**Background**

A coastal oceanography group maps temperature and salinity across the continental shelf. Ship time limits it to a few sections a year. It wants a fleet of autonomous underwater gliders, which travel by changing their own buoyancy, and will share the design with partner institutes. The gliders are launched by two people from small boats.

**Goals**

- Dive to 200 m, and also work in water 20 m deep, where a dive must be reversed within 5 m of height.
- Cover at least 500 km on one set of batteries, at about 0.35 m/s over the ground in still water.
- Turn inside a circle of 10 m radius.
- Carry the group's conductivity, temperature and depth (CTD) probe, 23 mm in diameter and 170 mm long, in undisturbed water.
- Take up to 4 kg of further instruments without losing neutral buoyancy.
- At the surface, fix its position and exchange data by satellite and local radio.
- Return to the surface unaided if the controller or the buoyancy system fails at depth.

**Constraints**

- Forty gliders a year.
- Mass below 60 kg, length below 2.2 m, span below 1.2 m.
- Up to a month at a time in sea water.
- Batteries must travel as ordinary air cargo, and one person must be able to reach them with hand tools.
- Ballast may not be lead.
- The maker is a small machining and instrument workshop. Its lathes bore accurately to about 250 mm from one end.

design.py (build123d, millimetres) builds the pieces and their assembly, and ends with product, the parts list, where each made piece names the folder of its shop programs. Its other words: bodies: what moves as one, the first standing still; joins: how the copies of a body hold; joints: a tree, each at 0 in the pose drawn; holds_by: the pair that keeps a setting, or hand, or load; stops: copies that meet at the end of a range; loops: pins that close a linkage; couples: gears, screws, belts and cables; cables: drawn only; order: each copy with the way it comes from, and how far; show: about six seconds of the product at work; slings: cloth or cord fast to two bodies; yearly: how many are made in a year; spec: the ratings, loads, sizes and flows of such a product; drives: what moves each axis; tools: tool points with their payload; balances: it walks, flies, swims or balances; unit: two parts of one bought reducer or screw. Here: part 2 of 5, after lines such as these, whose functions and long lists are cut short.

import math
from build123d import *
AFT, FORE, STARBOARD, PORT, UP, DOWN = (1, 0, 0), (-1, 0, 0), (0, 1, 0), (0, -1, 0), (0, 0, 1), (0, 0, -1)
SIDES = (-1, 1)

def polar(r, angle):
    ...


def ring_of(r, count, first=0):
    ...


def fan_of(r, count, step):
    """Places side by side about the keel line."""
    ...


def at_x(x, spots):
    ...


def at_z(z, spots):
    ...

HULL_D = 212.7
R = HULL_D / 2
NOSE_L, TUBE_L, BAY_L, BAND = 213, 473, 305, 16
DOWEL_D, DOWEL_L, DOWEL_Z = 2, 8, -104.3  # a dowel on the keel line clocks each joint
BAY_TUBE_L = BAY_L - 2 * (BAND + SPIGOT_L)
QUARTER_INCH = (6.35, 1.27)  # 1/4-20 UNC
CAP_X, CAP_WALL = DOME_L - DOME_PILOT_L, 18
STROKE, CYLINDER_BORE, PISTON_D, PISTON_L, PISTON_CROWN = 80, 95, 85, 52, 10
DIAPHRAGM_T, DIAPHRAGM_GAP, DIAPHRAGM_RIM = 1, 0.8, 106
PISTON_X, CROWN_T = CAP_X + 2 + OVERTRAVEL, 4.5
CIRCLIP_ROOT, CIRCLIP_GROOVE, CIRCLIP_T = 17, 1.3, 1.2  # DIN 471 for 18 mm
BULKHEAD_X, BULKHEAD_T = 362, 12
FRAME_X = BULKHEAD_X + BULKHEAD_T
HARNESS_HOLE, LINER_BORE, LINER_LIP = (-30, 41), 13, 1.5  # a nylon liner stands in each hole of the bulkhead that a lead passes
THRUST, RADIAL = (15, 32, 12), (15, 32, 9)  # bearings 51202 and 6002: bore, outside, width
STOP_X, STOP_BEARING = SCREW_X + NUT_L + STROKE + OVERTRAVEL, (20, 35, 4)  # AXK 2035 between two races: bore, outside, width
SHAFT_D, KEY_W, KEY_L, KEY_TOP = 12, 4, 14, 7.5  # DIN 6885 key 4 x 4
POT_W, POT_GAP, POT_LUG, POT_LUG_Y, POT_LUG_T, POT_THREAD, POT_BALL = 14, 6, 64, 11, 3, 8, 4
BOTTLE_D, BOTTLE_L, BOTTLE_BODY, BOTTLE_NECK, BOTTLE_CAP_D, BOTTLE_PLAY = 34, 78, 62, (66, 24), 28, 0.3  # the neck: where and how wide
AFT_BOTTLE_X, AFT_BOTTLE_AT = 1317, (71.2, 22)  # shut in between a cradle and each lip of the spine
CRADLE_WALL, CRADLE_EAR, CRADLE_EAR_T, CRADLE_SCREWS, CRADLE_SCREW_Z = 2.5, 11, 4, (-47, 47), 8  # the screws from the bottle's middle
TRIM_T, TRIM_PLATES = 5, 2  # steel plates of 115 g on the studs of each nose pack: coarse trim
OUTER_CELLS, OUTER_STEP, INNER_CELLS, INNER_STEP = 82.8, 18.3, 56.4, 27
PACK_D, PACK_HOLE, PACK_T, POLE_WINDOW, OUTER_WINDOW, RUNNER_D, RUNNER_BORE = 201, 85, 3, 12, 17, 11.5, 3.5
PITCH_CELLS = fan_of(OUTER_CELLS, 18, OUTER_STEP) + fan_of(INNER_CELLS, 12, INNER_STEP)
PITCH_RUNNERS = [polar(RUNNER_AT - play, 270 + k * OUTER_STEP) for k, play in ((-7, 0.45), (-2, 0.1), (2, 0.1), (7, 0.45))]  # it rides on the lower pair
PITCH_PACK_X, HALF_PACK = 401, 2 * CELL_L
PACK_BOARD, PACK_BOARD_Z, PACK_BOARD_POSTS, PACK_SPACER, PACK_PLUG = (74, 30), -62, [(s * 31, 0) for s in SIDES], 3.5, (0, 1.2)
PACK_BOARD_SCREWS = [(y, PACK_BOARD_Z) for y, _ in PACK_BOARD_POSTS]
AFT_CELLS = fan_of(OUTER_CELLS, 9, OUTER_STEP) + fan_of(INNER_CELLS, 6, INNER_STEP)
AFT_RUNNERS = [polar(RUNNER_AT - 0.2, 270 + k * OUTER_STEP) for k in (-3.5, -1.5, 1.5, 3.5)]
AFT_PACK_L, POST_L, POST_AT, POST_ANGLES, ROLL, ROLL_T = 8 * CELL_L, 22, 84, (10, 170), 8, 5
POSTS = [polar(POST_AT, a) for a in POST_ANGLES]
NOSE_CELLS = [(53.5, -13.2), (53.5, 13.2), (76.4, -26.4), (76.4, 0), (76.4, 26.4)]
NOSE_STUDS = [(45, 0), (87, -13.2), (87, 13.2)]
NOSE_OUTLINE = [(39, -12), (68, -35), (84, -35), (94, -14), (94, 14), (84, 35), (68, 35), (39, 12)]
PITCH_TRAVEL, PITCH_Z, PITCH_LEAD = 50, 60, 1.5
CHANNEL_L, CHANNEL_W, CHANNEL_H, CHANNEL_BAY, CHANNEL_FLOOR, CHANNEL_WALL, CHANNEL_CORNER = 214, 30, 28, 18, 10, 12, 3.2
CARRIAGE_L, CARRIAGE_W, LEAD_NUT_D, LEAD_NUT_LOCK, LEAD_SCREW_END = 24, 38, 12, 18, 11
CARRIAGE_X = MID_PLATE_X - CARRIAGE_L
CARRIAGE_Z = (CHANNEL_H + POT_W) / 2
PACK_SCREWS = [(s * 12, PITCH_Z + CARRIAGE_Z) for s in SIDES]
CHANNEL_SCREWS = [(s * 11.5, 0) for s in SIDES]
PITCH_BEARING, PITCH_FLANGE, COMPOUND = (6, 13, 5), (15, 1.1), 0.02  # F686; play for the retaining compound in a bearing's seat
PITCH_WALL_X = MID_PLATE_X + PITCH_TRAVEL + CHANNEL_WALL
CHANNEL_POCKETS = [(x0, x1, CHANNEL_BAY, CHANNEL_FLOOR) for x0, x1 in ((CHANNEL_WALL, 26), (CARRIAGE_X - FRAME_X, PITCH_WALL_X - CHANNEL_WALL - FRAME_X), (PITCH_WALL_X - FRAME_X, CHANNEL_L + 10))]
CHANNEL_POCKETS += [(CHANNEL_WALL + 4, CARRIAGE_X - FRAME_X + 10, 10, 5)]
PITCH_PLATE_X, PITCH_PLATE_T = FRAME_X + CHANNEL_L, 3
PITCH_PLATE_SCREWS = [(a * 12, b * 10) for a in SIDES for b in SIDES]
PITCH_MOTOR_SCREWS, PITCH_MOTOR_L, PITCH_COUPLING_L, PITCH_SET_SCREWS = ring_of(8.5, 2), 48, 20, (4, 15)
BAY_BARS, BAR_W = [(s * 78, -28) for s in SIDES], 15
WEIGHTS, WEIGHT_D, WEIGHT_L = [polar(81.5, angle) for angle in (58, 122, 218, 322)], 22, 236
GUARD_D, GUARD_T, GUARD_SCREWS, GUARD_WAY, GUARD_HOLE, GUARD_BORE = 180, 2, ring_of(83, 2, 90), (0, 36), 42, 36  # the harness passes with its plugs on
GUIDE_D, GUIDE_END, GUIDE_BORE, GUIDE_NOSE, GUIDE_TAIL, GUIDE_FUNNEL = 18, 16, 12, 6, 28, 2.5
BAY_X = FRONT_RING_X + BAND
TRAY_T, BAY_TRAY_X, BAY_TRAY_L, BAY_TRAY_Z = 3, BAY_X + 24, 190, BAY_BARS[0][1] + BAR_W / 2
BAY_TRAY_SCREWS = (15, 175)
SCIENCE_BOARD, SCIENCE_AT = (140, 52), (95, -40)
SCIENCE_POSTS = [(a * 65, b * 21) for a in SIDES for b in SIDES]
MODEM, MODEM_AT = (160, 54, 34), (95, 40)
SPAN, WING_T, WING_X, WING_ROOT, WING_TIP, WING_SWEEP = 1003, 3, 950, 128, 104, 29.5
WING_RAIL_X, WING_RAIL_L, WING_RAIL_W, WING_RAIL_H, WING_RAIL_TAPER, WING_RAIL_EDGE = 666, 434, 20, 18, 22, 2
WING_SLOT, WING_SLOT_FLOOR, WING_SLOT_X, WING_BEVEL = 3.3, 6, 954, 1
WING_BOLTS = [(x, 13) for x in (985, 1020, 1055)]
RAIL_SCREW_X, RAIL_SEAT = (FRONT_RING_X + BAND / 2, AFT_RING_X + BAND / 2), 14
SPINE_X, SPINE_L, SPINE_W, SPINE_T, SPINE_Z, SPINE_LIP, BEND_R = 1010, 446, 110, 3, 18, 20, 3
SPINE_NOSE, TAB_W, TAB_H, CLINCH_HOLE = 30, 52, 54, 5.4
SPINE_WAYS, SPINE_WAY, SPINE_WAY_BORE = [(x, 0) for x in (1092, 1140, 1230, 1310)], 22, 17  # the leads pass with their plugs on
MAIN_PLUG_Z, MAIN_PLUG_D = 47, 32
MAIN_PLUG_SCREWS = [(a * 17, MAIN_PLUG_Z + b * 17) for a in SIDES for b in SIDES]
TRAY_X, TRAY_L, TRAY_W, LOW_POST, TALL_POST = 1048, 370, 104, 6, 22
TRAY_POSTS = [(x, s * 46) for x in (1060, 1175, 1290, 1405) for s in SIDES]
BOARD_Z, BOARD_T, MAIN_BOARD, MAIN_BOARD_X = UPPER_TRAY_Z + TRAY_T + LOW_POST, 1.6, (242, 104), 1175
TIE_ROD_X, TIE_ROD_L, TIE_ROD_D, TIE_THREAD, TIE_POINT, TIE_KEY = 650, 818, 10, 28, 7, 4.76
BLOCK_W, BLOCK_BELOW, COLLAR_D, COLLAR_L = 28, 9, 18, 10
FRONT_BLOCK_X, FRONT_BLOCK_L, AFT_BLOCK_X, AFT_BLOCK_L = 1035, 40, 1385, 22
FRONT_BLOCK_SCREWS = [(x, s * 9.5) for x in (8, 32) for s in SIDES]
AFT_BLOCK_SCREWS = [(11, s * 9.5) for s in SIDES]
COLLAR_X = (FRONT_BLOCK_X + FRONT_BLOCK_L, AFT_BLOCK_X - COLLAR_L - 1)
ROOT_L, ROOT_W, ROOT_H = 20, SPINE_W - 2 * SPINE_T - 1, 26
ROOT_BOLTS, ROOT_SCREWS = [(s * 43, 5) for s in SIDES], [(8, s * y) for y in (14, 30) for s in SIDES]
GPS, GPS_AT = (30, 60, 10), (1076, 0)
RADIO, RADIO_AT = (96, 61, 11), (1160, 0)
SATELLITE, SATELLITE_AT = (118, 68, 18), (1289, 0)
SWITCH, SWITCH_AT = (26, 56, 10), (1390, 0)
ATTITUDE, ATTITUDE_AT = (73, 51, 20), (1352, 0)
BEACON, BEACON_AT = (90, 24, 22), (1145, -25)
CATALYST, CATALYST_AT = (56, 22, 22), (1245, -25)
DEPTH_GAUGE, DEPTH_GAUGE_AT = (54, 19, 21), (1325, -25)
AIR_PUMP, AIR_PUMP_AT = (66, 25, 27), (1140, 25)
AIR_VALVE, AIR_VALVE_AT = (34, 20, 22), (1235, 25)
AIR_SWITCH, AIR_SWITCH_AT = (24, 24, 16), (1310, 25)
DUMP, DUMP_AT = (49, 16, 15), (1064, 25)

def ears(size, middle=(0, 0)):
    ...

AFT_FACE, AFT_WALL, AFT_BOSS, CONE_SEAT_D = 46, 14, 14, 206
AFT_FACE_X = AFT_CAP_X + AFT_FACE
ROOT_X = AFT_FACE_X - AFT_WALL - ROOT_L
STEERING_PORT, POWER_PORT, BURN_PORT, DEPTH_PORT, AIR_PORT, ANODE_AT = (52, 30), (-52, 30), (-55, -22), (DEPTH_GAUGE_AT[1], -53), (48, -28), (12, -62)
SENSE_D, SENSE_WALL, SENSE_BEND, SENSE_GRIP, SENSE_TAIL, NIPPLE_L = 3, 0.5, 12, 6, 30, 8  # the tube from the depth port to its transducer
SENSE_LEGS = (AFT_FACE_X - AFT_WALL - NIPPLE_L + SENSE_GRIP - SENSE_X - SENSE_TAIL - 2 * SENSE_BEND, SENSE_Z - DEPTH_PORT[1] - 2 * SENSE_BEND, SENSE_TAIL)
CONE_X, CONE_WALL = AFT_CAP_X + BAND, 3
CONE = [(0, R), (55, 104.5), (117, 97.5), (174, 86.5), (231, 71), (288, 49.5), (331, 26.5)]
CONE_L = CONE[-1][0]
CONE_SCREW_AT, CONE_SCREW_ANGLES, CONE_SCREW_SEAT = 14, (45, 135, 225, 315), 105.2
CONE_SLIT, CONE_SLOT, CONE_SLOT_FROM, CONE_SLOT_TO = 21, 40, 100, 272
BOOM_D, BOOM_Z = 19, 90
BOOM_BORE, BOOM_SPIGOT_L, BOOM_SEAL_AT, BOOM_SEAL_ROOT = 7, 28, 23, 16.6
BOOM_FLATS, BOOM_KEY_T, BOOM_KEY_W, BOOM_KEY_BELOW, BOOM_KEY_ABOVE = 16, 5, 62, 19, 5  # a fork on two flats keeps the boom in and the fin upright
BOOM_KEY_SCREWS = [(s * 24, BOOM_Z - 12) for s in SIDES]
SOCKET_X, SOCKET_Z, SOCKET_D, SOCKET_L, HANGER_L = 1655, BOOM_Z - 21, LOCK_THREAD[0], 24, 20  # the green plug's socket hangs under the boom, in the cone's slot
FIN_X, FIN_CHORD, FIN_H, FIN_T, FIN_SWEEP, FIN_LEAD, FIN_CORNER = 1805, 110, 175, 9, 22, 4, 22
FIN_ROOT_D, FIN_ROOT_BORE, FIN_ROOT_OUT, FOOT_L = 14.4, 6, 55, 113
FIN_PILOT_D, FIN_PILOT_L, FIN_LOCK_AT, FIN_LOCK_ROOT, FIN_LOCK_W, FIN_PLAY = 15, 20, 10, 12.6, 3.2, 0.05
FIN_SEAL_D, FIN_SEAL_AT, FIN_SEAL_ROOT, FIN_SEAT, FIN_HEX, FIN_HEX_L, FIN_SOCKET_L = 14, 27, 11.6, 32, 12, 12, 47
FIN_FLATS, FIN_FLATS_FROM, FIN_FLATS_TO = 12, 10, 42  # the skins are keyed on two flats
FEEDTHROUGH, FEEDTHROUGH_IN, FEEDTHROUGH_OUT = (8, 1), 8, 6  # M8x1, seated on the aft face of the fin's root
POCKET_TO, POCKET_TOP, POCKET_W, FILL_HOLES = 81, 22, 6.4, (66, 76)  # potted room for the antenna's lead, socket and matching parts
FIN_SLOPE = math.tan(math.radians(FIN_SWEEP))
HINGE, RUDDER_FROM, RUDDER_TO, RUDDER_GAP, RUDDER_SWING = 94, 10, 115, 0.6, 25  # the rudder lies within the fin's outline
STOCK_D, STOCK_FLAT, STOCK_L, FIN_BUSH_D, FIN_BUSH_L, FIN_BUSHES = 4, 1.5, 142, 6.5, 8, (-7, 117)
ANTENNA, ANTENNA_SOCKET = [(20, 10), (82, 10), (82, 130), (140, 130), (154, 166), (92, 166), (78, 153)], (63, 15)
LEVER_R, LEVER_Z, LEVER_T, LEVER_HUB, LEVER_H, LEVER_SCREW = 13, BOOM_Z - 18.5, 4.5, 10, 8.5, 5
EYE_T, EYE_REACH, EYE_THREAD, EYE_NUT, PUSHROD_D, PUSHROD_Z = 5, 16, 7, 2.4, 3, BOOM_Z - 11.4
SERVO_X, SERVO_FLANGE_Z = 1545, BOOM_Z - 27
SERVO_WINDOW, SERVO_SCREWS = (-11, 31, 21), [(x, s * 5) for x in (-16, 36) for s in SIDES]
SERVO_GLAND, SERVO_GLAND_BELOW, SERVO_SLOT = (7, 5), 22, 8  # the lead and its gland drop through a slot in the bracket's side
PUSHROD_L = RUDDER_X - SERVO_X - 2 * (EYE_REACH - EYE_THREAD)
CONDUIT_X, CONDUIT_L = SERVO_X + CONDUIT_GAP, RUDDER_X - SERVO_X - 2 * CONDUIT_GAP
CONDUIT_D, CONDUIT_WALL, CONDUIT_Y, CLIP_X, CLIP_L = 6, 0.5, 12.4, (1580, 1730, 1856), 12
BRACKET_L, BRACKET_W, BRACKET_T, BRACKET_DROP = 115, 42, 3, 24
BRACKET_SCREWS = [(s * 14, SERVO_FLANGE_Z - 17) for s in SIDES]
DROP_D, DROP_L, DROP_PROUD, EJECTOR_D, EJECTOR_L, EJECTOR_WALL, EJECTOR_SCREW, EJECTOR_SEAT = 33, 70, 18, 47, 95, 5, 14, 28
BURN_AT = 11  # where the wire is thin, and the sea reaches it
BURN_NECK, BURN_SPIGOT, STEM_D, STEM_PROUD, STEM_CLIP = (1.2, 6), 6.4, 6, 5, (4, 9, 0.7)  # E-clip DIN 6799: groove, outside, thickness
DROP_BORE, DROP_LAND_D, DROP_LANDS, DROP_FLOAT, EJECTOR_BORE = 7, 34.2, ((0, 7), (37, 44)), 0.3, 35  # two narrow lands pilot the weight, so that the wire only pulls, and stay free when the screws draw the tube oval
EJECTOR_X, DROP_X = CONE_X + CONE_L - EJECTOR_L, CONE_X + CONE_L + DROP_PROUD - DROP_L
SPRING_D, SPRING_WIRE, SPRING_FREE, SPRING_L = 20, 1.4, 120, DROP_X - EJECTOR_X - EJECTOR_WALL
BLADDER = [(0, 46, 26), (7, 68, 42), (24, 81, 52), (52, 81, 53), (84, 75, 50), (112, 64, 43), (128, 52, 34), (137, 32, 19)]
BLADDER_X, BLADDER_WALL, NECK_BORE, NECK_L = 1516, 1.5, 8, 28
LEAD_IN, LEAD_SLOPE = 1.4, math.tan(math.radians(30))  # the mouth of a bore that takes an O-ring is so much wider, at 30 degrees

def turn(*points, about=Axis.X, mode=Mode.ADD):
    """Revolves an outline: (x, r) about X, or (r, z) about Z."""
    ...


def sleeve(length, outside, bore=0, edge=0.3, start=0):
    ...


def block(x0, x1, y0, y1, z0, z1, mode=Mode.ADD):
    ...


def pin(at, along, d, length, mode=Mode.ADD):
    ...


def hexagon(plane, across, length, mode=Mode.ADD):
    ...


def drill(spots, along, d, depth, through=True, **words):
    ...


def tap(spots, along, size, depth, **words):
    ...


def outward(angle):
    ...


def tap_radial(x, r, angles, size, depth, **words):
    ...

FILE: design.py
# ================================================================ Pitch drive and batteries


def make_pitch_channel():
    top, start, wall = CHANNEL_H / 2, CARRIAGE_X - FRAME_X, PITCH_WALL_X - FRAME_X
    recess = (PITCH_FLANGE[0] + 0.2, PITCH_FLANGE[1])
    with BuildPart() as channel:
        Box(CHANNEL_L, CHANNEL_W, CHANNEL_H, align=(Align.MIN, Align.CENTER, Align.CENTER))
        for x0, x1, width, floor in CHANNEL_POCKETS:
            with BuildSketch(Plane.XY.offset(top)):
                with Locations((x0, 0)):
                    RectangleRounded(x1 - x0, width, CHANNEL_CORNER, align=(Align.MIN, Align.CENTER))
            extrude(amount=-top - floor, mode=Mode.SUBTRACT)
        with BuildSketch(Plane.XZ):
            with Locations([(x, 0) for x in (68, 124, 160)]):
                SlotOverall(28, 9)
        extrude(amount=CHANNEL_W, both=True, mode=Mode.SUBTRACT)
        for x, way in ((0, AFT), (wall, FORE)):
            drill([(x, 0, 0)], way, PITCH_BEARING[1] + COMPOUND, CHANNEL_WALL, reamed=True, head=recess)
        tap(at_x(0, CHANNEL_SCREWS), AFT, 4, 9.5)
        tap(at_x(CHANNEL_L, PITCH_PLATE_SCREWS), FORE, 3, 8)
        tap([(start - POT_GAP - POT_LUG, s * POT_LUG_Y, top) for s in SIDES], DOWN, 3, 6)
    return channel.part


def make_carriage():
    shoulder, top = CHANNEL_H / 2 + 0.2, CARRIAGE_Z + POT_W / 2
    with BuildPart() as carriage:
        with BuildSketch(Plane.XY.offset(shoulder)):
            RectangleRounded(CARRIAGE_L, CHANNEL_BAY - 0.2, 3.5, align=(Align.MIN, Align.CENTER))
        extrude(amount=0.2 - CHANNEL_FLOOR - shoulder)
        block(0, CARRIAGE_L, -CARRIAGE_W / 2, CARRIAGE_W / 2, shoulder, top)
        tap([(0, 0, 0)], AFT, (LEAD_NUT_D, 1), CARRIAGE_L, through=True)
        tap([(0, 0, CARRIAGE_Z)], AFT, 4, POT_THREAD + 2)
        tap([(LEAD_NUT_LOCK, 0, top)], DOWN, 4, top - LEAD_NUT_D / 2, through=True, head=(5, 9))
        tap([(CARRIAGE_L, y, CARRIAGE_Z) for y, _ in PACK_SCREWS], FORE, 5, 15)
    return carriage.part


def make_pitch_coupling():
    with BuildPart() as coupling:
        turn((0, 0), (0, 4), (0.5, 4), (0.5, 6, 0.3), (PITCH_COUPLING_L, 6, 0.3), (PITCH_COUPLING_L, 0))
        tap([(0, 0, 0)], AFT, 6, 8.5)
        drill([(PITCH_COUPLING_L, 0, 0)], FORE, 4.02, 10, reamed=True)
        for x in PITCH_SET_SCREWS:
            tap_radial(x, 6, [90], 3, 4, through=True)
    return coupling.part


def make_pitch_motor_plate():
    with BuildPart() as plate:
        with BuildSketch(Plane.YZ):
            RectangleRounded(CHANNEL_W + 1, CHANNEL_H, 2)
            Circle(3.6, mode=Mode.SUBTRACT)
        extrude(amount=PITCH_PLATE_T)
        drill(at_x(0, PITCH_PLATE_SCREWS), AFT, 3.4, PITCH_PLATE_T)
        drill(at_x(0, PITCH_MOTOR_SCREWS), AFT, 3.4, PITCH_PLATE_T, sink=6.7)
    return plate.part


def pole_windows(cells):
    return [Pos(y, z) * Circle((OUTER_WINDOW if math.hypot(y, z) > INNER_CELLS + 1 else POLE_WINDOW) / 2, mode=Mode.PRIVATE) for y, z in cells]


def pack_plate(slot, top, clear):
    """A plate of the pitch pack, open for the pump, for the pitch drive above it and at each cell's pole."""
    with BuildSketch(Plane.YZ) as outline:
        Circle(PACK_D / 2)
        Circle(PACK_HOLE / 2, mode=Mode.SUBTRACT)
        RectangleRounded(slot, top, 1.5, align=(Align.CENTER, Align.MIN), mode=Mode.SUBTRACT)
        add(pole_windows(PITCH_CELLS), mode=Mode.SUBTRACT)
        for spots, d in clear:
            with Locations(spots):
                Circle(d / 2, mode=Mode.SUBTRACT)
    extrude(outline.sketch, PACK_T)


def make_pack_front_plate():
    with BuildPart() as plate:
        pack_plate(42, 91, [])
        tap(at_x(0, PITCH_RUNNERS), AFT, 3, PACK_T, through=True)
    return plate.part


def make_pack_mid_plate():
    with BuildPart() as plate:
        pack_plate(CHANNEL_W + 3, PITCH_Z + CHANNEL_H / 2 + 1, [(PITCH_RUNNERS, 3.4), (PACK_SCREWS, 6)])
    return plate.part


def make_pack_end_plate():
    with BuildPart() as plate:
        pack_plate(42, 91, [(PITCH_RUNNERS, 3.4)])
        tap(at_x(0, PACK_BOARD_SCREWS), AFT, 3, PACK_T, through=True)
    return plate.part


def make_pack_board():
    return board_of(PACK_BOARD, PACK_BOARD_POSTS)


def runner_of(length):
    with BuildPart() as runner:
        with BuildSketch(Plane.YZ):
            Circle(RUNNER_D / 2)
            Circle(RUNNER_BORE / 2, mode=Mode.SUBTRACT)
        extrude(amount=length)
    return runner.part


def make_short_runner():
    return runner_of(HALF_PACK)


def make_long_runner():
    return runner_of(AFT_PACK_L)


def nose_plate(thickness, windows):
    with BuildPart() as plate:
        with BuildSketch(Plane.YZ) as outline:
            Polygon(*NOSE_OUTLINE, align=None)
            fillet(outline.vertices(), 5)
            with Locations(NOSE_STUDS):
                Circle(2.25, mode=Mode.SUBTRACT)
            for window in windows:
                with Locations(window):
                    Circle(POLE_WINDOW / 2, mode=Mode.SUBTRACT)
        extrude(amount=thickness)
    return plate.part


def make_nose_pack_plate():
    return nose_plate(PACK_T, NOSE_CELLS)


def make_trim_plate():
    return nose_plate(TRIM_T, [])


def make_roll_plate():
    with BuildPart() as plate:
        with BuildSketch(Plane.YZ):
            Circle(PACK_D / 2)
            Polygon((-22, 14), (22, 14), (62, 14), (62, 42), (110, 42), (110, 110), (-110, 110), (-110, 42), (-62, 42), (-62, 14), align=None, mode=Mode.SUBTRACT)
            for angle in POST_ANGLES:
                SlotArc(Edge.make_circle(POST_AT, Plane.XY, angle - ROLL, angle + ROLL), 6.6, mode=Mode.SUBTRACT)
            add(pole_windows(AFT_CELLS), mode=Mode.SUBTRACT)
        extrude(amount=ROLL_T)
        drill([(0, 0, 0)], AFT, GUIDE_END + 0.1, ROLL_T, reamed=True)
        tap(at_x(0, AFT_RUNNERS + PACK_BOARD_SCREWS), AFT, 3, ROLL_T, through=True)
    return plate.part


def make_aft_pack_plate():
    with BuildPart() as plate:
        with BuildSketch(Plane.YZ):
            Circle(PACK_D / 2)
            Circle(PACK_HOLE / 2 + 1, mode=Mode.SUBTRACT)
            with Locations((0, -13)):
                Rectangle(2 * PACK_D, PACK_D, align=(Align.CENTER, Align.MIN), mode=Mode.SUBTRACT)
            with Locations(AFT_RUNNERS):
                Circle(1.7, mode=Mode.SUBTRACT)
            add(pole_windows(AFT_CELLS), mode=Mode.SUBTRACT)
        extrude(amount=PACK_T)
    return plate.part


def make_pack_post():
    with BuildPart() as post:
        turn((-13, 0), (-13, 4, 0.8), (-2.5, 4), (-2.5, 3.1), (0, 3.1), (0, 7.5, 0.3), (POST_L, 7.5, 0.3), (POST_L, 0))
        tap([(POST_L, 0, 0)], FORE, QUARTER_INCH, 11.5)
        drill([(4, 0, 7.5)], DOWN, 3, 15)  # for a tommy bar
    return post.part


# ================================================================ Payload bay


def make_bay_bar():
    with BuildPart() as bar:
        Box(BAY_TUBE_L, BAR_W, BAR_W, align=(Align.MIN, Align.CENTER, Align.CENTER))
        tap([(0, 0, 0)], AFT, 8, 16)
        tap([(BAY_TUBE_L, 0, 0)], FORE, 8, 16)
        tap([(BAY_TRAY_X - BAY_X + x, 0, BAR_W / 2) for x in BAY_TRAY_SCREWS], DOWN, 4, 8)
    return bar.part


def science_posts():
    return [(SCIENCE_AT[0] + x, SCIENCE_AT[1] + y) for x, y in SCIENCE_POSTS]


def make_payload_tray():
    with BuildPart() as tray:
        with BuildSketch():
            RectangleRounded(BAY_TRAY_L, 2 * BAY_BARS[1][0] + BAR_W, 4, align=(Align.MIN, Align.CENTER))
            with Locations([(x, y) for x in BAY_TRAY_SCREWS for y, _ in BAY_BARS]):
                Circle(2.25, mode=Mode.SUBTRACT)
            with Locations(MODEM_AT, SCIENCE_AT):
                SlotOverall(146, 32, mode=Mode.SUBTRACT)
        extrude(amount=TRAY_T)
        tap(at_z(TRAY_T, science_posts() + ears(MODEM, MODEM_AT)), DOWN, 3, TRAY_T, through=True)
    return tray.part


def make_guard_plate():
    with BuildPart() as plate:
        with BuildSketch(Plane.YZ):
            Circle(GUARD_D / 2)
            for spots, d in ((BAY_BARS + POSTS + WEIGHTS, 20), (GUARD_SCREWS, 4.5), ([(0, 0)], GUIDE_END + 0.3), ([GUARD_WAY], GUARD_HOLE), (fan_of(50, 7, 25), 8)):
                with Locations(spots):
                    Circle(d / 2, mode=Mode.SUBTRACT)
        extrude(amount=GUARD_T)
    return plate.part


def make_guide_tube():
    length, end = BAY_TUBE_L + 2 * BAND, GUIDE_END / 2
    with BuildPart() as tube:
        turn((-GUIDE_NOSE, GUIDE_BORE / 2), (-GUIDE_NOSE, end, 0.5), (0, end), (0, GUIDE_D / 2), (length, GUIDE_D / 2), (length, end), (length + GUIDE_TAIL, end, 0.3),
             (length + GUIDE_TAIL, end - 0.6), (length + GUIDE_TAIL - GUIDE_FUNNEL, GUIDE_BORE / 2))  # the funnel leads the tie rod's point in
    return tube.part


def make_weight_bar():
    with BuildPart() as bar:
        sleeve(WEIGHT_L, WEIGHT_D, edge=1)
        tap([(WEIGHT_L, 0, 0)], FORE, 6, 16)
    return bar.part


def board_of(size, posts):
    with BuildPart() as board:
        with BuildSketch():
            Rectangle(*size)
            with Locations(posts):
                Circle(1.6, mode=Mode.SUBTRACT)
        extrude(amount=BOARD_T)
    return board.part


def make_science_board():
    return board_of(SCIENCE_BOARD, SCIENCE_POSTS)


# ================================================================ Wings


def wing_edges(y):
    """Leading and trailing edge at y from the hull's side, aft of the wing's origin."""
    lead = y * math.tan(math.radians(WING_SWEEP))
    return lead, lead + WING_ROOT + (WING_TIP - WING_ROOT) * y / (SPAN / 2 - R)


def make_wing():
    root, tip, rail = WING_SLOT_FLOOR + 0.2, SPAN / 2 - R, WING_RAIL_W
    edge = Vector(wing_edges(tip)[0], tip).normalized()
    with BuildPart() as wing:
        with BuildSketch() as outline:
            Polygon((wing_edges(root)[0] + 3, root), (wing_edges(rail)[1] - 6, root), (wing_edges(rail)[1], rail), (wing_edges(tip)[1], tip), (wing_edges(tip)[0], tip), (wing_edges(root + 6)[0], root + 6), align=None)
            fillet(outline.vertices().group_by(Axis.Y)[-1], 7)
        extrude(amount=WING_T / 2, both=True)
        with BuildSketch(Plane((0, 0, 0), x_dir=(edge.Y, -edge.X, 0), z_dir=edge)):
            for s in SIDES:  # the leading edge is bevelled at 30 degrees from both faces
                Polygon((0, s * (WING_T / 2 - WING_BEVEL)), (WING_BEVEL * math.sqrt(3), s * WING_T / 2), (0, s * WING_T / 2), align=None)
        extrude(amount=SPAN, mode=Mode.SUBTRACT)
        drill([(x - WING_X, y, WING_T / 2) for x, y in WING_BOLTS], DOWN, 4.5, WING_T)
    return wing.part


def make_wing_rail():
    top = WING_RAIL_H / 2
    with BuildPart() as rail:
        with BuildSketch():
            Polygon((0, -1), (WING_RAIL_L, -1), (WING_RAIL_L, 4), (WING_RAIL_L - WING_RAIL_TAPER, WING_RAIL_W), (WING_RAIL_TAPER, WING_RAIL_W), (0, 4), align=None)
        extrude(amount=top, both=True)
        pin((0, -R, 0), AFT, HULL_D, WING_RAIL_L, Mode.SUBTRACT)
        with BuildSketch(Plane.YZ):
            for s in SIDES:
                Polygon((WING_RAIL_W, s * (top - WING_RAIL_EDGE)), (WING_RAIL_W, s * top), (WING_RAIL_W - WING_RAIL_EDGE, s * top), align=None)
        extrude(amount=WING_RAIL_L, mode=Mode.SUBTRACT)
        with BuildSketch(Plane.XZ.offset(-WING_SLOT_FLOOR)):
            with Locations((WING_SLOT_X - WING_RAIL_X + 100, 0)):
                SlotOverall(200, WING_SLOT)
        extrude(amount=-WING_RAIL_W, mode=Mode.SUBTRACT)
        drill([(x - WING_RAIL_X, WING_RAIL_W, 0) for x in RAIL_SCREW_X], PORT, 5.5, WING_RAIL_W, head=(10, WING_RAIL_W - RAIL_SEAT))
        drill([(x - WING_RAIL_X, y, top) for x, y in WING_BOLTS], DOWN, 4.5, WING_RAIL_H)
    return rail.part


# ================================================================ Aft chassis

UNDER_SPINE = [(BEACON, BEACON_AT), (CATALYST, CATALYST_AT), (DEPTH_GAUGE, DEPTH_GAUGE_AT), (AIR_PUMP, AIR_PUMP_AT), (AIR_VALVE, AIR_VALVE_AT), (AIR_SWITCH, AIR_SWITCH_AT), (DUMP, DUMP_AT)]
RADIOS = [(GPS, GPS_AT), (RADIO, RADIO_AT), (SATELLITE, SATELLITE_AT), (SWITCH, SWITCH_AT)]
BLOCK_SCREWS = [(FRONT_BLOCK_X + x, y) for x, y in FRONT_BLOCK_SCREWS] + [(AFT_BLOCK_X + x, y) for x, y in AFT_BLOCK_SCREWS]


def ears_of(modules):
    return [spot for module in modules for spot in ears(*module)]


def back_from(x0, spots):
    return [(x - x0, y) for x, y in spots]


def bend_section(plane, inner, thickness, legs):
    """A right-angled bend whose outer corner is the plane's origin and whose legs run along its +x and +y."""
    with BuildSketch(plane) as section:
        Polygon((0, 0), (legs[0], 0), (legs[0], thickness), (thickness, thickness), (thickness, legs[1]), (0, legs[1]), align=None)
        fillet(section.vertices().sort_by_distance((0, 0))[0], inner + thickness)
        fillet(section.vertices().sort_by_distance((thickness, thickness))[0], inner)
    return section.sketch


def spine_web():
    """The flat of the spine, between its three bends."""
    reach, half = BEND_R + SPINE_T, SPINE_W / 2 - BEND_R - SPINE_T
    return [(reach, -TAB_W / 2), (SPINE_NOSE - 4, -half), (SPINE_L, -half), (SPINE_L, half), (SPINE_NOSE - 4, half), (reach, TAB_W / 2)]


def make_spine():
    reach, lip = BEND_R + SPINE_T + 1, SPINE_L - SPINE_NOSE
    with BuildPart() as spine:
        with BuildSketch():
            Polygon(*spine_web(), align=None)
            with Locations(back_from(SPINE_X, SPINE_WAYS)):
                Circle(SPINE_WAY / 2, mode=Mode.SUBTRACT)
            with Locations([(ROOT_X + x - SPINE_X, y) for x, y in ROOT_SCREWS]):
                Circle(2.75, mode=Mode.SUBTRACT)
        extrude(amount=SPINE_T)
        extrude(bend_section(Plane((SPINE_NOSE, SPINE_W / 2, SPINE_T), x_dir=PORT, z_dir=AFT), BEND_R, SPINE_T, (reach, SPINE_LIP)), lip, dir=AFT)
        extrude(bend_section(Plane((SPINE_NOSE, -SPINE_W / 2, SPINE_T), x_dir=STARBOARD, z_dir=FORE), BEND_R, SPINE_T, (reach, SPINE_LIP)), lip, dir=AFT)
        extrude(bend_section(Plane((0, TAB_W / 2, 0), x_dir=AFT, z_dir=PORT), BEND_R, SPINE_T, (reach, TAB_H)), TAB_W, dir=PORT)
        pin((0, 0, MAIN_PLUG_Z - SPINE_Z), AFT, MAIN_PLUG_D + 0.6, SPINE_T, Mode.SUBTRACT)
        tap([(0, y, z - SPINE_Z) for y, z in MAIN_PLUG_SCREWS], AFT, 3, SPINE_T, through=True)
        tap(at_z(SPINE_T, back_from(SPINE_X, TRAY_POSTS + ears_of(UNDER_SPINE))), DOWN, 3, SPINE_T, through=True)
        drill(at_z(SPINE_T, back_from(SPINE_X, BLOCK_SCREWS)), DOWN, CLINCH_HOLE, SPINE_T)
        for s in SIDES:
            tap([(AFT_BOTTLE_X + BOTTLE_L / 2 + x - SPINE_X, s * SPINE_W / 2, CRADLE_SCREW_Z - SPINE_Z) for x in CRADLE_SCREWS], (0, -s, 0), 3, SPINE_T, through=True)
    return spine.part


def make_bottle_cradle():
    """Stands on the spine's starboard lip, with its middle at x = 0; turned end for end it fits the port one."""
    (y, z), lip, bore, half = AFT_BOTTLE_AT, SPINE_W / 2, BOTTLE_D / 2 + BOTTLE_PLAY, BOTTLE_L / 2 + BOTTLE_PLAY
    with BuildPart() as cradle:
        for wall, mode in ((CRADLE_WALL, Mode.ADD), (0, Mode.SUBTRACT)):
            with BuildSketch(Plane.YZ):
                with Locations((y - BOTTLE_D / 2, z)):
                    SlotCenterToCenter(BOTTLE_D, 2 * (bore + wall))
            extrude(amount=half + wall, both=True, mode=mode)
        split(bisect_by=Plane((0, lip, 0), z_dir=STARBOARD))
        for s in SIDES:
            block(*sorted((s * half, s * (half + CRADLE_WALL + CRADLE_EAR))), lip, lip + CRADLE_EAR_T, z - bore - CRADLE_WALL, CRADLE_SCREW_Z + 6)
        drill([(x, lip, CRADLE_SCREW_Z) for x in CRADLE_SCREWS], STARBOARD, 3.4, CRADLE_EAR_T)
    return cradle.part


def tray_of(modules, windows):
    with BuildPart() as tray:
        with BuildSketch():
            RectangleRounded(TRAY_L, TRAY_W, 4, align=(Align.MIN, Align.CENTER))
            with Locations(back_from(TRAY_X, TRAY_POSTS)):
                Circle(1.7, mode=Mode.SUBTRACT)
            with Locations(back_from(TRAY_X, [middle for _, middle in windows])):
                RectangleRounded(*windows[0][0], 8, mode=Mode.SUBTRACT)
        extrude(amount=TRAY_T)
        tap(at_z(TRAY_T, back_from(TRAY_X, ears_of(modules))), DOWN, 3, TRAY_T, through=True)
    return tray.part


def make_lower_tray():
    return tray_of(RADIOS, [((88, 52), RADIO_AT), ((88, 52), SATELLITE_AT)])


def make_upper_tray():
    return tray_of([(ATTITUDE, ATTITUDE_AT)], [((100, 76), (x, 0)) for x in (1118, 1232)])


def make_main_board():
    return board_of(MAIN_BOARD, back_from(MAIN_BOARD_X, TRAY_POSTS[:6]))


def make_spine_root():
    with BuildPart() as root:
        block(0, ROOT_L, -ROOT_W / 2, ROOT_W / 2, SPINE_Z - ROOT_H, SPINE_Z)
        chamfer(root.edges().filter_by(Axis.X).group_by(Axis.Z)[-1], BEND_R)
        with BuildSketch(Plane.YZ):
            with Locations((0, -10)):
                SlotCenterToCenter(20, 14, rotation=90)
        extrude(amount=ROOT_L, mode=Mode.SUBTRACT)
        drill(at_x(0, ROOT_BOLTS), AFT, 6.6, ROOT_L, head=(12, 6))
        tap(at_z(SPINE_Z, ROOT_SCREWS), DOWN, 5, 10.5)
    return root.part


def rod_block(length, screws):
    with BuildPart() as part:
        block(0, length, -BLOCK_W / 2, BLOCK_W / 2, -BLOCK_BELOW, SPINE_Z)
        drill([(0, 0, 0)], AFT, TIE_ROD_D + 0.2, length)
        drill(at_z(SPINE_Z, screws), DOWN, 4.5, SPINE_Z + BLOCK_BELOW)
    return part.part


def make_front_block():
    return rod_block(FRONT_BLOCK_L, FRONT_BLOCK_SCREWS)


def make_aft_block():
    return rod_block(AFT_BLOCK_L, AFT_BLOCK_SCREWS)


def make_tie_rod():
    with BuildPart() as rod:
        turn((-TIE_POINT, 0), (-TIE_POINT, 1), (0, 3), (1, 4), (TIE_THREAD + 3, 4), (TIE_THREAD + 5, TIE_ROD_D / 2), (TIE_ROD_L, TIE_ROD_D / 2, 0.5), (TIE_ROD_L, 0))
        drill([(TIE_ROD_L, 0, 0)], FORE, TIE_KEY, 9, through=False)
        hexagon(Plane.YZ.offset(TIE_ROD_L), TIE_KEY, -6, Mode.SUBTRACT)
        drill([(x + COLLAR_L / 2 - TIE_ROD_X, TIE_ROD_D / 2, 0) for x in COLLAR_X], PORT, 3, TIE_ROD_D)
    return rod.part

def make_sense_line():
    corner, drop = SENSE_LEGS[0] + SENSE_BEND, SENSE_LEGS[1] + 2 * SENSE_BEND
    with BuildPart() as line:
        with BuildLine(Plane.XZ) as path:
            FilletPolyline((0, 0), (corner, 0), (corner, -drop), (corner + SENSE_BEND + SENSE_TAIL, -drop), radius=SENSE_BEND)
        with BuildSketch(Plane.YZ):
            Circle(SENSE_D / 2)
            Circle(SENSE_D / 2 - SENSE_WALL, mode=Mode.SUBTRACT)
        sweep(path=path.wire())
    return line.part


def make_collar():
    with BuildPart() as collar:
        sleeve(COLLAR_L, COLLAR_D, TIE_ROD_D + 0.1)
        drill([(COLLAR_L / 2, COLLAR_D / 2, 0)], PORT, 3, COLLAR_D)
    return collar.part


# ================================================================ Tail


def make_tail_cone():
    tip, socket, seat = CONE_L, EJECTOR_D / 2 + 0.3, CONE_SEAT_D / 2 + 0.3
    inner = [(AFT_FACE - BAND + 1, seat)] + [(x, r - CONE_WALL - x / 600) for x, r in CONE[1:-1]] + [(tip - 26, 37.5)]
    with BuildPart() as cone:
        with BuildSketch():
            with BuildLine():
                Spline(CONE, tangents=[(1, 0), (1, -0.62)])
                Polyline(CONE[-1], (tip, socket), (tip - 26, socket), inner[-1])
                Spline(inner)
                Polyline(inner[0], (0, seat), CONE[0])
            make_face()
        revolve(axis=Axis.X)
        with BuildSketch():  # the boom and the steering conduit come out through a slot
            Rectangle(2 * CONE_SLOT_TO - CONE_SLOT, CONE_SLIT)
            with Locations(((CONE_SLOT_FROM + CONE_SLOT_TO) / 2, 0)):
                SlotOverall(CONE_SLOT_TO - CONE_SLOT_FROM, CONE_SLOT)
        extrude(amount=HULL_D, mode=Mode.SUBTRACT)
        pin((50, 0, 0), DOWN, 10, HULL_D, Mode.SUBTRACT)  # drain
        for angle in CONE_SCREW_ANGLES:
            drill([(CONE_SCREW_AT, *polar(R, angle))], outward(angle + 180), 4.5, 4, head=(8.5, R - CONE_SCREW_SEAT))
        for angle in (0, 180):
            drill([(tip - EJECTOR_SCREW, *polar(40, angle))], outward(angle + 180), 4.5, 40 - socket, head=(8.5, 40 - EJECTOR_SEAT))
    return cone.part


def make_boom():
    length, outside, bore, seat = FIN_X - AFT_FACE_X, BOOM_D / 2, BOOM_BORE / 2, BOOM_D / 2 - 0.04
    root, pilot, gland, lead_in, floor = BOOM_SEAL_ROOT / 2, FIN_PILOT_D / 2, FIN_SEAL_D / 2, length - FIN_PILOT_L - 1, length - FIN_SOCKET_L
    with BuildPart() as boom:
        turn((-BOOM_SPIGOT_L, bore), (-BOOM_SPIGOT_L, seat, 0.7), (-BOOM_SEAL_AT - 1, seat), (-BOOM_SEAL_AT - 1, root), (1 - BOOM_SEAL_AT, root), (1 - BOOM_SEAL_AT, seat), (0, seat), (2, outside),
             (length, outside), (length, pilot, 0.4), (lead_in, pilot), (lead_in - (pilot - gland) / LEAD_SLOPE, gland), (length - FIN_SEAT, gland), (length - FIN_SEAT, FIN_HEX / 2), (floor, FIN_HEX / 2), (floor, bore))
        hexagon(Plane.YZ.offset(length - FIN_SEAT), FIN_HEX, -FIN_HEX_L, Mode.SUBTRACT)
        for s in SIDES:
            block(0, BOOM_KEY_T + 0.1, *sorted((s * BOOM_FLATS / 2, s * BOOM_D)), -BOOM_D, BOOM_D, Mode.SUBTRACT)
        tap_radial(length - FIN_LOCK_AT, outside, (0, 180), 3, outside - pilot, through=True)
    return boom.part


def make_boom_key():
    with BuildPart() as key:
        with BuildSketch(Plane.YZ):
            with Locations((0, BOOM_Z - BOOM_KEY_BELOW)):
                RectangleRounded(BOOM_KEY_W, BOOM_KEY_BELOW + BOOM_KEY_ABOVE, 3, align=(Align.CENTER, Align.MIN))
            with Locations((0, BOOM_Z - BOOM_D / 2 - 0.3)):
                RectangleRounded(BOOM_FLATS + 0.1, 2 * BOOM_D, 4.5, align=(Align.CENTER, Align.MIN), mode=Mode.SUBTRACT)
        extrude(amount=BOOM_KEY_T)
        drill(at_x(BOOM_KEY_T, BOOM_KEY_SCREWS), FORE, 5.5, BOOM_KEY_T)
    return key.part


def make_socket_hanger():
    drop = BOOM_Z - SOCKET_Z
    with BuildPart() as hanger:
        with BuildSketch(Plane.YZ):
            with Locations((0, -drop)):
                Circle(SOCKET_D / 2 + 2)
                Rectangle(SOCKET_D + 4, drop - 6.5, align=(Align.CENTER, Align.MIN))
                Circle(SOCKET_D / 2 + 0.15, mode=Mode.SUBTRACT)
            Circle(BOOM_D / 2 + 0.05, mode=Mode.SUBTRACT)
        extrude(amount=HANGER_L)
    return hanger.part


def make_fin_root():
    pilot, land, bore, tip = (FIN_PILOT_D - FIN_PLAY) / 2, (FIN_SEAL_D - FIN_PLAY) / 2, FIN_ROOT_BORE / 2, 1 - FIN_SEAT - FIN_HEX_L
    seal, lock = ([(-at - width / 2, rim), (-at - width / 2, floor / 2), (width / 2 - at, floor / 2), (width / 2 - at, rim)]
                  for at, width, rim, floor in ((FIN_SEAL_AT, 2, land, FIN_SEAL_ROOT), (FIN_LOCK_AT, FIN_LOCK_W, pilot, FIN_LOCK_ROOT)))
    with BuildPart() as root:
        turn((tip, bore, 0.5), (tip, land - 0.25, 1.2), (-FIN_SEAT, land - 0.25), (0.25 - FIN_SEAT, land), *seal, (-FIN_PILOT_L, land), (-FIN_PILOT_L, pilot, 0.3), *lock,
             (0, pilot), (0, FIN_ROOT_D / 2), (FIN_ROOT_OUT, FIN_ROOT_D / 2, 0.3), (FIN_ROOT_OUT, bore, 0.5))
        with BuildSketch(Plane.YZ.offset(-FIN_SEAT)):
            Circle(FIN_ROOT_D)
            RegularPolygon((FIN_HEX - FIN_PLAY) / 2, 6, major_radius=False, mode=Mode.SUBTRACT)
        extrude(amount=-FIN_HEX_L, mode=Mode.SUBTRACT)
        for s in SIDES:
            block(FIN_FLATS_FROM, FIN_FLATS_TO, -FIN_ROOT_D, FIN_ROOT_D, *sorted((s * FIN_FLATS / 2, s * FIN_ROOT_D)), Mode.SUBTRACT)
        tap([(FIN_ROOT_OUT, 0, 0)], FORE, FEEDTHROUGH, FEEDTHROUGH_IN + 2)
    return root.part


def fin_blade():
    """The swept blade of fin and rudder, from the boom's axis up."""
    half, tail, top = FIN_T / 2, FIN_LEAD + FIN_CHORD, FIN_H * FIN_SLOPE
    with BuildPart() as blade:
        with BuildSketch():
            with Locations((FIN_LEAD + 14, 0)):
                Ellipse(14, half)
            Polygon((FIN_LEAD + 14, -half), (tail - 18, -half), (tail, -1), (tail, 1), (tail - 18, half), (FIN_LEAD + 14, half), align=None)
        extrude(amount=math.hypot(top, FIN_H), dir=(top, 0, FIN_H))
        with BuildSketch(Plane.XZ) as outline:
            Polygon((FIN_LEAD - 0.2, 0), (tail + 9, 0), (tail + top + 9, FIN_H), (FIN_LEAD + top - 0.2, FIN_H), align=None)
            fillet(outline.vertices().group_by(Axis.Y)[-1].sort_by(Axis.X)[0], FIN_CORNER)
        extrude(amount=FIN_T, both=True, mode=Mode.INTERSECT)
    return blade.part


def fin_pocket(below):
    """The room behind the fin's root, with a hole to fill it and one to vent it, which reach so far below the boom's axis."""
    with BuildPart() as pocket:
        pin((FIN_ROOT_OUT, 0, 0), AFT, FIN_ROOT_D + 0.3, FEEDTHROUGH_OUT)
        block(FIN_ROOT_OUT, POCKET_TO, -POCKET_W / 2, POCKET_W / 2, -POCKET_W / 2, POCKET_TOP)
        for x in FILL_HOLES:
            pin((x, 0, 0), DOWN, 3, below)
    return pocket.part


def fin_skin(side):
    # The skins are bonded to the antenna board all over and the pocket is potted, so that the fin holds no air
    with BuildPart() as skin:
        add(fin_blade())
        block(HINGE - FIN_T / 2 - RUDDER_GAP, 3 * FIN_CHORD, -FIN_T, FIN_T, 0, RUDDER_TO + RUDDER_GAP, Mode.SUBTRACT)
        turn((0, 0), (0, BOOM_D / 2), (FOOT_L - 10, BOOM_D / 2), (FOOT_L - 3, 7), (FOOT_L, 3), (FOOT_L, 0))
        with BuildSketch(Plane.XZ):
            Polygon(*ANTENNA, align=None)
            offset(amount=0.3, kind=Kind.INTERSECTION)
        extrude(amount=BOARD_T / 2 + 0.15, both=True, mode=Mode.SUBTRACT)
        add(fin_pocket(BOOM_D), mode=Mode.SUBTRACT)
        pin((0, 0, 0), AFT, FIN_ROOT_D + 0.3, FIN_ROOT_OUT, Mode.SUBTRACT)
        for s in SIDES:
            block(FIN_FLATS_FROM + 0.2, FIN_FLATS_TO - 0.2, -FIN_T / 2, FIN_T / 2, *sorted((s * (FIN_FLATS / 2 + 0.15), s * (FIN_ROOT_D / 2 + 0.5))))
        pin((HINGE, 0, -BOOM_D), UP, STOCK_D + 0.6, BOOM_D + FIN_BUSHES[1] + FIN_BUSH_L + 1, Mode.SUBTRACT)
        for z in FIN_BUSHES:
            pin((HINGE, 0, z), UP, FIN_BUSH_D + 0.1, FIN_BUSH_L, Mode.SUBTRACT)
        split(bisect_by=Plane.XZ, keep=Keep.TOP if side < 0 else Keep.BOTTOM)
    return skin.part


def make_port_fin_skin():
    return fin_skin(-1)


def make_starboard_fin_skin():
    with BuildPart() as skin:
        mirror(fin_skin(-1), Plane.XZ)
    return skin.part


def make_antenna_board():
    with BuildPart() as board:
        with BuildSketch():
            Polygon(*ANTENNA, align=None)
        extrude(amount=BOARD_T)
    return board.part


def make_rudder():
    with BuildPart() as rudder:
        add(Pos(-HINGE, 0, 0) * fin_blade())
        block(0, FIN_CHORD, -FIN_T, FIN_T, RUDDER_FROM, RUDDER_TO, Mode.INTERSECT)
        pin((0, 0, RUDDER_FROM), UP, FIN_T - 0.1, RUDDER_TO - RUDDER_FROM)
        with BuildSketch():
            Circle(STOCK_D / 2 + 0.15)
            with Locations((0, -STOCK_FLAT - 0.15)):
                Rectangle(STOCK_D, STOCK_D, align=(Align.CENTER, Align.MAX), mode=Mode.SUBTRACT)
        extrude(amount=FIN_H, mode=Mode.SUBTRACT)
    return rudder.part


def make_rudder_stock():
    with BuildPart() as stock:
        pin((0, 0, 0), UP, STOCK_D, STOCK_L)
        for z0, z1 in ((0, LEVER_H), (BOOM_Z + RUDDER_FROM - LEVER_Z, STOCK_L)):
            block(-STOCK_D, STOCK_D, -STOCK_D, -STOCK_FLAT, z0, z1, Mode.SUBTRACT)
    return stock.part


def make_fin_bush():
    with BuildPart() as bush:
        sleeve(FIN_BUSH_L, FIN_BUSH_D, edge=0.2)
        drill([(FIN_BUSH_L, 0, 0)], FORE, STOCK_D + 0.1, FIN_BUSH_L, reamed=True)
    return bush.part


def make_steering_lever():
    with BuildPart() as lever:
        with BuildSketch():
            with Locations((0, LEVER_R / 2)):
                SlotCenterToCenter(LEVER_R, LEVER_HUB, rotation=90)
        extrude(amount=LEVER_T)
        pin((0, 0, 0), UP, LEVER_HUB, LEVER_H)
        drill([(0, 0, LEVER_H)], DOWN, STOCK_D + 0.02, LEVER_H, reamed=True)
        tap([(0, LEVER_R, LEVER_T)], DOWN, 3, LEVER_T, through=True)
        tap([(0, -LEVER_HUB / 2, LEVER_SCREW)], STARBOARD, 3, 3, through=True)
    return lever.part


def make_pushrod():
    with BuildPart() as rod:
        sleeve(PUSHROD_L, PUSHROD_D)
    return rod.part


def make_conduit():
    with BuildPart() as conduit:
        with BuildSketch(Plane.YZ):
            Circle(CONDUIT_D / 2)
            Circle(CONDUIT_D / 2 - CONDUIT_WALL, mode=Mode.SUBTRACT)
        extrude(amount=CONDUIT_L)
    return conduit.part


def make_conduit_saddle():
    conduit = (CONDUIT_Y, PUSHROD_Z - BOOM_Z)
    with BuildPart() as saddle:
        with BuildSketch(Plane.YZ):
            SlotCenterPoint(Vector(conduit) / 2, conduit, CONDUIT_D + 3)
            Circle(BOOM_D / 2 + 0.05, mode=Mode.SUBTRACT)
            with Locations(conduit):
                Circle(CONDUIT_D / 2 + 0.15, mode=Mode.SUBTRACT)
        extrude(amount=CLIP_L)
    return saddle.part


def make_servo_bracket():
    shaft, (x0, x1, width) = SERVO_X - AFT_FACE_X, SERVO_WINDOW
    with BuildPart() as bracket:
        extrude(bend_section(Plane((0, -BRACKET_W / 2, 0), x_dir=AFT, z_dir=STARBOARD), BEND_R, BRACKET_T, (BRACKET_L, BRACKET_DROP)), BRACKET_W, dir=STARBOARD)
        block(shaft + x0 - 0.3, shaft + x1 + 0.3, -width / 2 - 0.3, width / 2 + 0.3, -BRACKET_T, 0, Mode.SUBTRACT)
        block(shaft - SERVO_SLOT / 2, shaft + SERVO_SLOT / 2, 0, BRACKET_W, -BRACKET_T, 0, Mode.SUBTRACT)
        for y, z in BRACKET_SCREWS:
            pin((0, y, z - SERVO_FLANGE_Z), AFT, 5.5, BRACKET_T, Mode.SUBTRACT)
        tap([(shaft + x, y, 0) for x, y in SERVO_SCREWS], DOWN, 3, BRACKET_T, through=True)
    return bracket.part


def pillow(inset):
    with BuildPart() as body:
        for k, (x, width, height) in enumerate(BLADDER):
            with BuildSketch(Plane.YZ.offset(x + inset * (k < 2) - inset * (k > 5))):
                Ellipse(width - inset, height - inset)
        loft(ruled=True)
        pin((-NECK_L + inset - BLADDER_WALL, AIR_PORT[0], 0), AFT, NECK_BORE + 2 * (BLADDER_WALL - inset), NECK_L + 10)
    return body.part


def make_bladder():
    with BuildPart() as bladder:
        add(pillow(0))
        add(pillow(BLADDER_WALL), mode=Mode.SUBTRACT)
        drill([(-NECK_L - BLADDER_WALL, AIR_PORT[0], 0)], AFT, NECK_BORE, NECK_L - 8)
    return bladder.part


def make_ejector_tube():
    # Plastic, so that the weight can't corrode into it
    seat, bore, well = DROP_X - DROP_FLOAT - EJECTOR_X, EJECTOR_BORE / 2, SPRING_D / 2 + 1
    with BuildPart() as tube:
        turn((0, 0), (0, 15, 0.5), (seat - 12, 15), (seat - 5, EJECTOR_D / 2), (EJECTOR_L, EJECTOR_D / 2, 0.5), (EJECTOR_L, bore, 0.5), (seat, bore), (seat, well), (EJECTOR_WALL, well), (EJECTOR_WALL, 0))
        drill([(0, 0, 0)], AFT, BURN_SPIGOT + 0.1, EJECTOR_WALL)
        for angle in (90, 270):
            drill([(BURN_AT, *polar(15, angle))], outward(angle + 180), 6, 15 - well)
        tap_radial(EJECTOR_L - EJECTOR_SCREW, EJECTOR_D / 2, (0, 180), 4, EJECTOR_D / 2 - bore, through=True)
    return tube.part


def make_drop_weight():
    # It is pushed in against the spring, over the burn wire's stem, and an E-clip goes on behind it: nothing is turned
    (_, front), (x0, x1), land, body = *DROP_LANDS, DROP_LAND_D / 2, DROP_D / 2
    with BuildPart() as weight:
        turn((0, 0), (0, land, 1), (front, land), (front, body), (x0, body), (x0, land), (x1, land), (x1, body), (DROP_L, body, 1), (DROP_L, 0))
        drill([(0, 0, 0)], AFT, DROP_BORE, DROP_L / 2, sink=11)
        drill([(DROP_L, 0, 0)], FORE, DROP_BORE, DROP_L / 2)
    return weight.part


def make_ejector_spring():
    with BuildPart() as spring:
        turn((SPRING_D / 2 - SPRING_WIRE, 0), (SPRING_D / 2, 0), (SPRING_D / 2, SPRING_L), (SPRING_D / 2 - SPRING_WIRE, SPRING_L), about=Axis.Z)
    return spring.part


# ================================================================ Bought parts

CAP_HEADS = {3: (5.5, 3, 2.5), 4: (7, 4, 3), 5: (8.5, 5, 4), 6: (10, 6, 5), 6.35: (9.5, 6.35, 4.76), 8: (13, 8, 6)}  # across, high, key


def shank(d, length, start=0):
    return [(0, -length), (d / 2, -length, min(0.12 * d, 0.6)), (d / 2, start)]


def make_cap_screw(d, length):
    across, high, key = CAP_HEADS[d]
    with BuildPart() as screw:
        turn(*shank(d, length), (across / 2, 0), (across / 2, high, 0.08 * d), (0, high), about=Axis.Z)
        hexagon(Plane.XY.offset(high), key, -0.55 * high, Mode.SUBTRACT)
    return screw.part


def make_button_screw(d, length):
    with BuildPart() as screw:
        turn(*shank(d, length), (0.95 * d, 0), (0.95 * d, 0.08 * d), (0.86 * d, 0.22 * d), (0.39 * d, 0.55 * d), (0, 0.55 * d), about=Axis.Z)
        hexagon(Plane.XY.offset(0.55 * d), 0.62 * d, -0.33 * d, Mode.SUBTRACT)
    return screw.part


def make_pan_screw(d, length):
    across, high = {3: (5.6, 2.4), 4: (8, 3.1)}[d]
    with BuildPart() as screw:
        turn(*shank(d, length), (across / 2, 0), (across / 2, 0.45 * high), (0.3 * across, high), (0, high), about=Axis.Z)
        for a, b in ((0.45 * d, 0.1 * d), (0.1 * d, 0.45 * d)):
            block(-a, a, -b, b, 0.4 * high, high, Mode.SUBTRACT)
    return screw.part


def make_countersunk_screw(d, length):
    with BuildPart() as screw:
        turn(*shank(d, length, -0.62 * d), (1.12 * d, 0), (0, 0), about=Axis.Z)
        hexagon(Plane.XY, 0.62 * d, -0.4 * d, Mode.SUBTRACT)
    return screw.part


def make_set_screw(d, length):
    with BuildPart() as screw:
        turn(*shank(d, length), (0, 0), about=Axis.Z)
        hexagon(Plane.XY, d / 2, -0.39 * length, Mode.SUBTRACT)
    return screw.part


def make_hex_bolt(length):
    with BuildPart() as bolt:
        turn(*shank(8, length), (0, 0), about=Axis.Z)
        hexagon(Plane.XY, 13, 5.3)
    return bolt.part


def make_stud(d, length):
    with BuildPart() as stud:
        turn(*shank(d, length), (0, 0), about=Axis.Z)
    return stud.part


def make_plain_nut():
    with BuildPart() as nut:
        hexagon(Plane.XY, 5.5, EYE_NUT)
        pin((0, 0, 0), UP, PUSHROD_D, EYE_NUT, Mode.SUBTRACT)
    return nut.part


def make_dowel():
    with BuildPart() as dowel:
        turn((0, 0), (DOWEL_D / 2, 0, 0.2), (DOWEL_D / 2, DOWEL_L, 0.2), (0, DOWEL_L), about=Axis.Z)
    return dowel.part


def make_nylon_nut(d):
    across, metal, high = {3: (5.5, 2.4, 4), 4: (7, 3.2, 5), 6: (10, 5.2, 7)}[d]
    with BuildPart() as nut:
        hexagon(Plane.XY, across, metal)
        turn((0, metal), (0.47 * across, metal), (0.4 * across, high), (0, high), about=Axis.Z)
        pin((0, 0, 0), UP, d, high, Mode.SUBTRACT)
    return nut.part


def make_clinch_nut():
    with BuildPart() as nut:
        turn((2, -0.9), (CLINCH_HOLE / 2, -0.9), (CLINCH_HOLE / 2, 0), (3.95, 0), (3.95, 2), (2, 2), about=Axis.Z)
    return nut.part


def make_circlip():
    with BuildPart() as clip:
        sleeve(CIRCLIP_T, CIRCLIP_ROOT + 4.4, CIRCLIP_ROOT, 0.1, -CIRCLIP_T)
        block(-CIRCLIP_T, 0, -1, 1, 0, CIRCLIP_ROOT, Mode.SUBTRACT)
    return clip.part


def make_e_clip():
    groove, outside, thickness = STEM_CLIP
    with BuildPart() as clip:
        with BuildSketch():
            Circle(outside / 2)
            Circle(groove / 2, mode=Mode.SUBTRACT)
            Rectangle(outside, 0.84 * groove, align=(Align.MIN, Align.CENTER), mode=Mode.SUBTRACT)
        extrude(amount=thickness)
    return clip.part


def make_key():
    with BuildPart() as key:
        block(0, KEY_L, KEY_TOP - KEY_W, KEY_TOP, -KEY_W / 2, KEY_W / 2)
    return key.part


def make_ring(bore, outside, high, edge=0.2):
    with BuildPart() as ring:
        turn((bore / 2, 0, edge), (outside / 2, 0, edge), (outside / 2, high, edge), (bore / 2, high, edge), about=Axis.Z)
    return ring.part


def make_spring_pin(d, length):
    with BuildPart() as spring_pin:
        turn((0.3 * d, 0), (d / 2, 0, 0.3), (d / 2, length, 0.3), (0.3 * d, length), about=Axis.Z)
    return spring_pin.part


def make_standoff(length):
    with BuildPart() as standoff:
        hexagon(Plane.XY, 5.5, length)
        pin((0, 0, 0), DOWN, 3, 6)
        pin((0, 0, length), DOWN, 3, 5, Mode.SUBTRACT)
    return standoff.part


def make_o_ring(bore, cord):
    with BuildPart() as ring:
        Torus((bore + cord) / 2, cord / 2)
    return ring.part


def make_inner_ring(bore, outside, width):
    return make_ring(bore, bore + 0.32 * (outside - bore), width)


def make_outer_ring(bore, outside, width):
    return make_ring(bore + 0.32 * (outside - bore) + 0.4, outside, width)


def make_flanged_ring():
    with BuildPart() as ring:
        add(make_outer_ring(*PITCH_BEARING))
        add(make_ring(PITCH_BEARING[1] - 1, *PITCH_FLANGE))
    return ring.part


def make_grommet(hole, wall, bore, lip=1.2):
    with BuildPart() as grommet:
        turn((bore / 2, -lip), (hole / 2 + lip, -lip, 0.6), (hole / 2 + lip, 0), (hole / 2, 0), (hole / 2, wall), (hole / 2 + lip, wall), (hole / 2 + lip, wall + lip, 0.6), (bore / 2, wall + lip), about=Axis.Z)
    return grommet.part


def make_hole_liner():
    bore, outside = LINER_BORE / 2, OUTER_WINDOW / 2
    with BuildPart() as liner:
        turn((-BULKHEAD_T, bore, 0.7), (-BULKHEAD_T, outside, 0.4), (0, outside), (0, outside + LINER_LIP), (LINER_LIP, outside + LINER_LIP, 0.4), (LINER_LIP, bore, 0.7))
    return liner.part


def make_ear_clip():
    neck = NECK_BORE + 2 * BLADDER_WALL
    with BuildPart() as clip:
        pin((0, 0, 0), AFT, neck + 1.2, 6)
        block(0, 6, -2.5, 2.5, 0, neck / 2 + 3)
        pin((0, 0, 0), AFT, neck - 0.04, 6, Mode.SUBTRACT)
    return clip.part


def make_shaft_washer():
    with BuildPart() as washer:  # with its balls and cage
        turn((0, THRUST[0] / 2), (0, THRUST[1] / 2), (3.5, THRUST[1] / 2), (3.5, 14.5), (8, 14.5), (8, 9), (3.5, 9), (3.5, THRUST[0] / 2))
    return washer.part


def make_housing_washer():
    with BuildPart() as washer:
        sleeve(THRUST[2] - 8, THRUST[1], 17, start=8)
    return washer.part


def make_stop_bearing():
    bore, outside, width = STOP_BEARING
    with BuildPart() as bearing:
        sleeve(width - 2, outside - 1, bore + 0.1, 0.1, 1)
        for start in (0, width - 1):
            sleeve(1, outside, bore + 0.1, 0.1, start)
    return bearing.part


def make_lock_nut():
    with BuildPart() as nut:
        turn((0, 7.5), (0, 10), (1, 10), (1, 12.5, 0.5), (5, 12.5, 0.5), (5, 7.5))
        for y, z in ring_of(12.5, 4):
            block(0, 5, y - 2, y + 2, z - 2, z + 2, Mode.SUBTRACT)
    return nut.part


def make_diaphragm():
    outer, inner, crown, fold = CYLINDER_BORE / 2, PISTON_D / 2, PISTON_X - CAP_X, STROKE / 2 + 7
    middle, t = (outer + inner) / 2, DIAPHRAGM_T
    with BuildPart() as diaphragm:
        with BuildSketch():
            with BuildLine():
                Polyline((fold, outer), (1, outer), (0, outer + 1), (0, DIAPHRAGM_RIM / 2), (-t, DIAPHRAGM_RIM / 2), (-t, outer + 0.6), (0.6, outer - t), (fold, outer - t))
                ThreePointArc((fold, outer - t), (fold + outer - middle - t, middle), (fold, inner + t))
                Line((fold, inner + t), (crown + 3, inner + t))
                RadiusArc((crown + 3, inner + t), (crown - t, inner - 3), -3 - t)
                Polyline((crown - t, inner - 3), (crown - t, 5.2), (crown, 5.2), (crown, inner - 3))
                RadiusArc((crown, inner - 3), (crown + 3, inner), 3)
                Line((crown + 3, inner), (fold, inner))
                ThreePointArc((fold, inner), (fold + outer - middle, middle), (fold, outer))
            make_face()
        revolve(axis=Axis.X)
    return diaphragm.part
